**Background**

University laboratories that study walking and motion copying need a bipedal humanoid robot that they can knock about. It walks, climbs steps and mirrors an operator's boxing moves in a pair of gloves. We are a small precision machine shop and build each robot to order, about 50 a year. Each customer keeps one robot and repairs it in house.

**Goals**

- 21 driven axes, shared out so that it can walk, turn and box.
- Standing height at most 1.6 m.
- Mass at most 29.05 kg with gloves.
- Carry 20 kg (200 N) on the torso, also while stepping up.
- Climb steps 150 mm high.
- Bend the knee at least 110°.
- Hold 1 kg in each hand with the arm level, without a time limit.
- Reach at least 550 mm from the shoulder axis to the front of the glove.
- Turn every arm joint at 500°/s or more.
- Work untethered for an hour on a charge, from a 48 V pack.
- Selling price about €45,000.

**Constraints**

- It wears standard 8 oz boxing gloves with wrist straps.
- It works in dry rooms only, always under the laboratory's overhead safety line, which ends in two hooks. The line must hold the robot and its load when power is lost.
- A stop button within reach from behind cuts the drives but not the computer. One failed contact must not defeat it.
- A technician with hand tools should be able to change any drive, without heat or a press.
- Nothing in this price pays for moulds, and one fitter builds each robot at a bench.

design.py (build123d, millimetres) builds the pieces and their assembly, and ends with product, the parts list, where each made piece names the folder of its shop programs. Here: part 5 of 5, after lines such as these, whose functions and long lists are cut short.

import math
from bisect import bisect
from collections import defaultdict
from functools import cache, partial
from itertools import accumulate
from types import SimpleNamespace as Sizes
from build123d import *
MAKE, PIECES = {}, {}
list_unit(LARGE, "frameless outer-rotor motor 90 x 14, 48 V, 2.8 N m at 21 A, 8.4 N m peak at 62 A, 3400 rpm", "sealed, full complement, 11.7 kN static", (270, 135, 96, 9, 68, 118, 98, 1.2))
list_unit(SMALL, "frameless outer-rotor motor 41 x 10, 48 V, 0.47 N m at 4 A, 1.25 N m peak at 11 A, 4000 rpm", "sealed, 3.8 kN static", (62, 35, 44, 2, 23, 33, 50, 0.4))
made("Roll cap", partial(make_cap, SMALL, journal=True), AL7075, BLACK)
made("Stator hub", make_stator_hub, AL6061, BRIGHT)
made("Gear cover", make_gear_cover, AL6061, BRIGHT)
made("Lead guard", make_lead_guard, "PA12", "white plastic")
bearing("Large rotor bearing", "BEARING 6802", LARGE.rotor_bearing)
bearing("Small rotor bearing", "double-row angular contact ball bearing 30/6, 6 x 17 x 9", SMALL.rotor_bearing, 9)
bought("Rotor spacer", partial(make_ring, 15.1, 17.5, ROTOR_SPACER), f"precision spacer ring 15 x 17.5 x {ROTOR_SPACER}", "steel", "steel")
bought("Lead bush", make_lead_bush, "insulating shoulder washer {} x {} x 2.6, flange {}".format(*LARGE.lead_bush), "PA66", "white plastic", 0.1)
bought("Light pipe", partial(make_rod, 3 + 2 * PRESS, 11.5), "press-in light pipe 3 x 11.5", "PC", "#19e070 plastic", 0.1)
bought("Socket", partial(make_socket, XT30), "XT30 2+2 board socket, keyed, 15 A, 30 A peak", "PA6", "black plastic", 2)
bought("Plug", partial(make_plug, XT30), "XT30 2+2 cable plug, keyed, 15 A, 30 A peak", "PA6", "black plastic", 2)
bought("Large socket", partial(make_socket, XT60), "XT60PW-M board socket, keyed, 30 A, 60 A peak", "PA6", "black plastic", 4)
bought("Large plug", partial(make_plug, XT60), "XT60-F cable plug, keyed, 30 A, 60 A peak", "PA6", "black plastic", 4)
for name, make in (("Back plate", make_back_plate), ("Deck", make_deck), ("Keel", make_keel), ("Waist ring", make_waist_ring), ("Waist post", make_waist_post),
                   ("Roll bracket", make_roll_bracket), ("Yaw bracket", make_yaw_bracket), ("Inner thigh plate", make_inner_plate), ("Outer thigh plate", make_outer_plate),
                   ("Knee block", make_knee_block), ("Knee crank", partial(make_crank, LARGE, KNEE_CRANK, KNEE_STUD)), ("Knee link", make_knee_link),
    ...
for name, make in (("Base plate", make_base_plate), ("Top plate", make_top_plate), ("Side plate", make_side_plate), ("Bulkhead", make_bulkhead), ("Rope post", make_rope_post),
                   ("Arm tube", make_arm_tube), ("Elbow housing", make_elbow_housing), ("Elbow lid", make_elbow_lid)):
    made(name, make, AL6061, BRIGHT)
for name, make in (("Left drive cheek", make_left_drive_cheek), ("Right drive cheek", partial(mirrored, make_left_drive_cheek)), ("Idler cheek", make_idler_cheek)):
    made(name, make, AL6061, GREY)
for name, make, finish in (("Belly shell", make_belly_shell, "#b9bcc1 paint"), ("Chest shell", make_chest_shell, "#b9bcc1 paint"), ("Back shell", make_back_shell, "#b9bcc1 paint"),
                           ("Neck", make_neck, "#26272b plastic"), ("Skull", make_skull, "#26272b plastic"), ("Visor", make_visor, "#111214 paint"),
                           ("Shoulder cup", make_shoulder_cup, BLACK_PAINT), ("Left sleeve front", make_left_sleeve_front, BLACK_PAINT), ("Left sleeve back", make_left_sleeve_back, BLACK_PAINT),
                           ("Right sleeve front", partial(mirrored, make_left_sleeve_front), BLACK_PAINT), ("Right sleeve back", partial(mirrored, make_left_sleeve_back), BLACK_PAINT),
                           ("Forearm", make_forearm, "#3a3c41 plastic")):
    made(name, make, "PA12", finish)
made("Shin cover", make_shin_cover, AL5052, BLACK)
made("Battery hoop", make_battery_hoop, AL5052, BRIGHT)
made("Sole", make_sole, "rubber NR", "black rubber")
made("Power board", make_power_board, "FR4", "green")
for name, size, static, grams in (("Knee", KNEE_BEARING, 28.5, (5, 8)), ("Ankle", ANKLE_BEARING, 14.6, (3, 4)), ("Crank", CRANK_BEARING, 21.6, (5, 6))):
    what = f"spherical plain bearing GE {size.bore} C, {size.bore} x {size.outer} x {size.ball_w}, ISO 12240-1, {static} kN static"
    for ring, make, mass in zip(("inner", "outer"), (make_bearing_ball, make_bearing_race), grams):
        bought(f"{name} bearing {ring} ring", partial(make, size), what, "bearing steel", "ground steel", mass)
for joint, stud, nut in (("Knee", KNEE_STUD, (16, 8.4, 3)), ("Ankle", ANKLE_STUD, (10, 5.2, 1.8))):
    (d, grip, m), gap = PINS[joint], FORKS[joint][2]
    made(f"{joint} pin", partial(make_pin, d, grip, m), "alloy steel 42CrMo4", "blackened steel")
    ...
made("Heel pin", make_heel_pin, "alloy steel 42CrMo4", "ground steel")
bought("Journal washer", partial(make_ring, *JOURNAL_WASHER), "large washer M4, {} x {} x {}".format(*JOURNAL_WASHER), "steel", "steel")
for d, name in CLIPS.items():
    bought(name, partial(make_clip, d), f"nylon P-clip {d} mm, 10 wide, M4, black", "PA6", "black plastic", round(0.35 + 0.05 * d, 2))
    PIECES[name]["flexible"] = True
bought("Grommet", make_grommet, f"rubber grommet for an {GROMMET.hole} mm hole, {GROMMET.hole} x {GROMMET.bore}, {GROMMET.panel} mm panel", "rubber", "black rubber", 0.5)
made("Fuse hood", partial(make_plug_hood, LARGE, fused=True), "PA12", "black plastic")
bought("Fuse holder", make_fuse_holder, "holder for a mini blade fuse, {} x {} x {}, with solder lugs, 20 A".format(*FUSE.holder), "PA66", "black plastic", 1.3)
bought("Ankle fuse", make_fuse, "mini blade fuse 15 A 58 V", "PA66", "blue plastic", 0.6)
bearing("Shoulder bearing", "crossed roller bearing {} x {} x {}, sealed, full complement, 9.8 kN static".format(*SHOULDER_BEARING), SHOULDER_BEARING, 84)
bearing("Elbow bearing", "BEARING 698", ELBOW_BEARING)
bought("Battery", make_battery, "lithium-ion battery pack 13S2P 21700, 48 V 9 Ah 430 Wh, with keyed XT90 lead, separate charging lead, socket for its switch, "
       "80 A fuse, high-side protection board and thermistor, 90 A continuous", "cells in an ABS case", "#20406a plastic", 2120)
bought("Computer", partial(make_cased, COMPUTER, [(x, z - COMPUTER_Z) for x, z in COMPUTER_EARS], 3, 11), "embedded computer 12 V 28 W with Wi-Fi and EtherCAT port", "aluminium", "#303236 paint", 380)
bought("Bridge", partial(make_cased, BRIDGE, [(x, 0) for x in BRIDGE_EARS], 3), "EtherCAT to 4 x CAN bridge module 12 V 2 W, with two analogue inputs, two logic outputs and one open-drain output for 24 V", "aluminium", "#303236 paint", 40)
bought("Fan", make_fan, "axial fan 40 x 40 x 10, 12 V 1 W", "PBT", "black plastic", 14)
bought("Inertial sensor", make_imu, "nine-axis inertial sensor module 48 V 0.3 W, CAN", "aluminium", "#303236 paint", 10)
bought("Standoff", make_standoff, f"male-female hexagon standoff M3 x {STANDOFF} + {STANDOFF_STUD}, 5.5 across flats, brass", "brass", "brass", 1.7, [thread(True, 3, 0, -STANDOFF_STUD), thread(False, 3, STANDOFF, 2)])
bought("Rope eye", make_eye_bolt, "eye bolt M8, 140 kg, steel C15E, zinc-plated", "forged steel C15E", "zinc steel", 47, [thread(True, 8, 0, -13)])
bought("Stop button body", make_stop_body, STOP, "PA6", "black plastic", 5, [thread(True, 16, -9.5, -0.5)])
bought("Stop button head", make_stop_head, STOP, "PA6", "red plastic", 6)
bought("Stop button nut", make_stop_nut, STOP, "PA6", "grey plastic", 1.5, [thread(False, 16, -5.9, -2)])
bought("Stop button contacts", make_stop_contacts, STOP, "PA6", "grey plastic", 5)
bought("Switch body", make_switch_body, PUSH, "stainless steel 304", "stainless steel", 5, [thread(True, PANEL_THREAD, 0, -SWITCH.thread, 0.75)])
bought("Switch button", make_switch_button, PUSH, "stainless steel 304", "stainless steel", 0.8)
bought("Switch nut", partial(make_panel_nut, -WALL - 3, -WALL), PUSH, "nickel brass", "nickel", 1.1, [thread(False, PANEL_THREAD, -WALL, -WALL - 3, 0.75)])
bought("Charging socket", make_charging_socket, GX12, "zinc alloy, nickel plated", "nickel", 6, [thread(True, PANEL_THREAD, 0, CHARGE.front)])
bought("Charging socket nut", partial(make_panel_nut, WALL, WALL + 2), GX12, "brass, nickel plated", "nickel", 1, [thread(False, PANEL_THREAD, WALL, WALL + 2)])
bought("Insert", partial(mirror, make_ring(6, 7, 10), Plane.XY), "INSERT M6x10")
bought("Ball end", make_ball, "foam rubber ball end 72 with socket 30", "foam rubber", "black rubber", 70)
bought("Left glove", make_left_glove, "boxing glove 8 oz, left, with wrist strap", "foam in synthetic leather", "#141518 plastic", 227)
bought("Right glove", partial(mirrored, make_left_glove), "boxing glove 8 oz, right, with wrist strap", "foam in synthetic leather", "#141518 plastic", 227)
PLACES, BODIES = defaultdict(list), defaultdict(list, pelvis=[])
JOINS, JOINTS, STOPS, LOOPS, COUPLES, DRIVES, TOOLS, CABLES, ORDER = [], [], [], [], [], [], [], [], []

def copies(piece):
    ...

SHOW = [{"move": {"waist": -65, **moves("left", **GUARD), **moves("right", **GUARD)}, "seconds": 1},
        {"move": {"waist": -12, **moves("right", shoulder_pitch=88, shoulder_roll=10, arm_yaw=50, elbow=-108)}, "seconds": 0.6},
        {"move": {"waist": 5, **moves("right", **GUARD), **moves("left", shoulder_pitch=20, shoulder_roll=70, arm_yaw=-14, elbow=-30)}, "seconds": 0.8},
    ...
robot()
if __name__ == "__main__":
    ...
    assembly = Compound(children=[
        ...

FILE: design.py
        *copies("Light pipe"),  # Light pipe
        *copies("Socket"),  # Socket
        *copies("Plug"),  # Plug
        *copies("Large socket"),  # Large socket
        *copies("Large plug"),  # Large plug
        *copies("Back plate"),  # Back plate
        *copies("Deck"),  # Deck
        *copies("Keel"),  # Keel
        *copies("Waist ring"),  # Waist ring
        *copies("Waist post"),  # Waist post
        *copies("Roll bracket"),  # Roll bracket
        *copies("Yaw bracket"),  # Yaw bracket
        *copies("Inner thigh plate"),  # Inner thigh plate
        *copies("Outer thigh plate"),  # Outer thigh plate
        *copies("Knee block"),  # Knee block
        *copies("Knee crank"),  # Knee crank
        *copies("Knee link"),  # Knee link
        *copies("Left shin"),  # Left shin
        *copies("Right shin"),  # Right shin
        *copies("Ankle crank"),  # Ankle crank
        *copies("Ankle stay"),  # Ankle stay
        *copies("Crank bearing inner ring"),  # Crank bearing inner ring
        *copies("Crank bearing outer ring"),  # Crank bearing outer ring
        *copies("Ankle link"),  # Ankle link
        *copies("Ankle yoke"),  # Ankle yoke
        *copies("Foot bracket"),  # Foot bracket
        *copies("Foot plate"),  # Foot plate
        *copies("Heel post"),  # Heel post
        *copies("Shoulder bracket"),  # Shoulder bracket
        *copies("Shoulder hub"),  # Shoulder hub
        *copies("Shoulder ring"),  # Shoulder ring
        *copies("Shoulder bearing inner ring"),  # Shoulder bearing inner ring
        *copies("Shoulder bearing outer ring"),  # Shoulder bearing outer ring
        *copies("Arm bracket"),  # Arm bracket
        *copies("Roll cap"),  # Roll cap
        *copies("Roll stay"),  # Roll stay
        *copies("Forearm post"),  # Forearm post
        *copies("Base plate"),  # Base plate
        *copies("Top plate"),  # Top plate
        *copies("Side plate"),  # Side plate
        *copies("Bulkhead"),  # Bulkhead
        *copies("Rope post"),  # Rope post
        *copies("Arm tube"),  # Arm tube
        *copies("Elbow housing"),  # Elbow housing
        *copies("Elbow lid"),  # Elbow lid
        *copies("Left drive cheek"),  # Left drive cheek
        *copies("Right drive cheek"),  # Right drive cheek
        *copies("Idler cheek"),  # Idler cheek
        *copies("Belly shell"),  # Belly shell
        *copies("Chest shell"),  # Chest shell
        *copies("Back shell"),  # Back shell
        *copies("Neck"),  # Neck
        *copies("Skull"),  # Skull
        *copies("Visor"),  # Visor
        *copies("Shoulder cup"),  # Shoulder cup
        *copies("Left sleeve front"),  # Left sleeve front
        *copies("Left sleeve back"),  # Left sleeve back
        *copies("Right sleeve front"),  # Right sleeve front
        *copies("Right sleeve back"),  # Right sleeve back
        *copies("Forearm"),  # Forearm
        *copies("Shin cover"),  # Shin cover
        *copies("Battery hoop"),  # Battery hoop
        *copies("Sole"),  # Sole
        *copies("Power board"),  # Power board
        *copies("Knee pin"),  # Knee pin
        *copies("Knee nut"),  # Knee nut
        *copies("Knee bearing inner ring"),  # Knee bearing inner ring
        *copies("Knee bearing outer ring"),  # Knee bearing outer ring
        *copies("Knee shim"),  # Knee shim
        *copies("Knee stud"),  # Knee stud
        *copies("Knee bush"),  # Knee bush
        *copies("Ankle pin"),  # Ankle pin
        *copies("Ankle nut"),  # Ankle nut
        *copies("Ankle bearing inner ring"),  # Ankle bearing inner ring
        *copies("Ankle bearing outer ring"),  # Ankle bearing outer ring
        *copies("Ankle shim"),  # Ankle shim
        *copies("Ankle stud"),  # Ankle stud
        *copies("Ankle bush"),  # Ankle bush
        *copies("Cable clip"),  # Cable clip
        *copies("Large cable clip"),  # Large cable clip
        *copies("Small cable clip"),  # Small cable clip
        *copies("Grommet"),  # Grommet
        *copies("Fuse hood"),  # Fuse hood
        *copies("Fuse holder"),  # Fuse holder
        *copies("Ankle fuse"),  # Ankle fuse
        *copies("Elbow bearing inner ring"),  # Elbow bearing inner ring
        *copies("Elbow bearing outer ring"),  # Elbow bearing outer ring
        *copies("Battery"),  # Battery
        *copies("Computer"),  # Computer
        *copies("Bridge"),  # Bridge
        *copies("Fan"),  # Fan
        *copies("Inertial sensor"),  # Inertial sensor
        *copies("Standoff"),  # Standoff
        *copies("Rope eye"),  # Rope eye
        *copies("Stop button body"),  # Stop button body
        *copies("Stop button head"),  # Stop button head
        *copies("Stop button nut"),  # Stop button nut
        *copies("Stop button contacts"),  # Stop button contacts
        *copies("Switch body"),  # Switch body
        *copies("Switch button"),  # Switch button
        *copies("Switch nut"),  # Switch nut
        *copies("Charging socket"),  # Charging socket
        *copies("Charging socket nut"),  # Charging socket nut
        *copies("Insert"),  # Insert
        *copies("Ball end"),  # Ball end
        *copies("Left glove"),  # Left glove
        *copies("Right glove"),  # Right glove
        *copies("Dowel 4x16"),  # Dowel 4x16
        *copies("Countersunk screw M3x12"),  # Countersunk screw M3x12

        *copies("Cap screw M4x16"),  # Cap screw M4x16
        *copies("Cap screw M2.5x8"),  # Cap screw M2.5x8
        *copies("Cap screw M3x16"),  # Cap screw M3x16
        *copies("Cap screw M5x16"),  # Cap screw M5x16
        *copies("Dowel 4x10"),  # Dowel 4x10
        *copies("Countersunk screw M3x25"),  # Countersunk screw M3x25
        *copies("Cap screw M4x12"),  # Cap screw M4x12
        *copies("Cap screw M2x5"),  # Cap screw M2x5
        *copies("Cap screw M2.5x16"),  # Cap screw M2.5x16
        *copies("Countersunk screw M4x16"),  # Countersunk screw M4x16
        *copies("Cap screw M4x10"),  # Cap screw M4x10
        *copies("Heel pin"),  # Heel pin
        *copies("Journal washer"),  # Journal washer
        *copies("Button screw M4x8"),  # Button screw M4x8
        *copies("Button screw M4x10"),  # Button screw M4x10
        *copies("Countersunk screw M3x8"),  # Countersunk screw M3x8
        *copies("Countersunk screw M4x10"),  # Countersunk screw M4x10
        *copies("Countersunk screw M5x55"),  # Countersunk screw M5x55
        *copies("Cap screw M5x12"),  # Cap screw M5x12
        *copies("Cap screw M5x20"),  # Cap screw M5x20
        *copies("Countersunk screw M4x12"),  # Countersunk screw M4x12
        *copies("Countersunk screw M4x14"),  # Countersunk screw M4x14
        *copies("Countersunk screw M4x60"),  # Countersunk screw M4x60
        *copies("Cap screw M5x10"),  # Cap screw M5x10
        *copies("Cap screw M6x20"),  # Cap screw M6x20
        *copies("Cap screw M3x6"),  # Cap screw M3x6
        *copies("Cap screw M3x8"),  # Cap screw M3x8
        *copies("Cap screw M4x25"),  # Cap screw M4x25
        *copies("Dowel 6x16"),  # Dowel 6x16
        *copies("Countersunk screw M3x16"),  # Countersunk screw M3x16
        *copies("Countersunk screw M3x10"),  # Countersunk screw M3x10
        *copies("Button screw M4x12"),  # Button screw M4x12
        *copies("Button screw M5x16"),  # Button screw M5x16
        *copies("Cap screw M6x16"),  # Cap screw M6x16
        *copies("Dowel 4x8"),  # Dowel 4x8
        *copies("Button screw M3x8"),  # Button screw M3x8
        *copies("Button screw M4x16"),  # Button screw M4x16
        *copies("Tapping screw 2.9x13"),  # Tapping screw 2.9x13
        *copies("Cap screw M3x10"),  # Cap screw M3x10
        *copies("Tapping screw 2.9x9.5"),  # Tapping screw 2.9x9.5
    ])
    product = {
        "name": "Bipedal humanoid robot, 21 axes, with boxing gloves",
        "yearly": 50,
        "pieces": PIECES,
        "bodies": BODIES,
        "joins": JOINS,
        "joints": JOINTS,
        "stops": STOPS,
        "loops": LOOPS,
        "couples": COUPLES,
        "drives": DRIVES,
        "tools": TOOLS,
        "balances": True,
        # Rails: pack 48 V (39 to 54.6), 90 A, through its 80 A fuse and an XT90 to the power board. The button on the back switches the pack's output, on its plus side.
        # The socket beside it takes a 54.6 V 4 A charger, which reaches the pack's own charging lead through a 5 A fuse and a diode, so its pins are dead.
        # It feeds no rail of the robot, and holds the 12 V converter off: while it is plugged in, nothing runs and the relays stay open.
        # Drives 48 V, through two relays in series. Each coil hangs on one contact of the stop button and on an output of the bridge, which reads
        # the voltage behind each relay and keeps both open if one has welded. Before it closes the second, it switches 4.7 ohms across it and waits for the rail to rise.
        # A chopper on the power board burns what the pack refuses, from 57 V up.
        # Each leg outlet is an XT60 (30 A, 60 A peak) behind a 30 A blade fuse, each arm outlet an XT30 behind one of 10 A; the fuses sit in holders.
        # Each fuse suits the cores behind it: 4 mm2 in the 8 mm cables to hips, knee and waist; 0.75 mm2 in the arms' 4 mm cables;
        # 1.5 mm2 in the 6 mm cables to the ankles, behind a 15 A blade fuse in the knee unit's hood; 0.25 mm2 to the inertial sensor, behind 0.25 A on the waist's driver board.
        # The controller keeps a leg's peaks under 60 A, an arm's under 15 A, and their sum under 90 A.
        # Near the ends of the knee's range it also lowers the peak torque, to keep the force in the link under 6 kN.
        # It caps hip pitch at 100 N m, to spare the hip yaw unit's rear case screws.
        # 12 V 3 A, from the power board's converter, ahead of the relays: computer, bridge and fan, each on a lead of its own.
        # 12 V for the gates and 3.3 V for the logic are made on each driver board.
        # Each motor has its driver board and three phase leads (62 A peak large, 11 A small). There are no brakes.
        # Two chips on that board read the rotor's magnet: one its angle, the other its turns, which it counts without power too. So each joint knows where it is at start.
        # The leads are soldered to the board. The small plugs at the power board, battery, computer, bridge, waist board and sensor, and the CAN plug beside each XT60, are not drawn
        # Each chain has two power cores and a CAN pair. Its cables are soldered to the plugs and potted in the hoods, which latch in the units' caps.
        # Leg: hip roll, hip yaw, hip pitch, knee, and from the knee's fuse to each ankle unit.
        # The left hip roll unit also feeds the waist, and that the inertial sensor. Arm: shoulder pitch, shoulder roll, arm yaw, elbow.
        # The blue lead is EtherCAT from computer to bridge; the bridge's four CAN pairs join the chains on the power board.
        "cables": CABLES,
        "order": ORDER,
        "carries": [{"on": ["Top plate-1"], "newtons": 200}],
        "show": SHOW,
        "spec": {"grams": 29050, "volts": 48},
    }
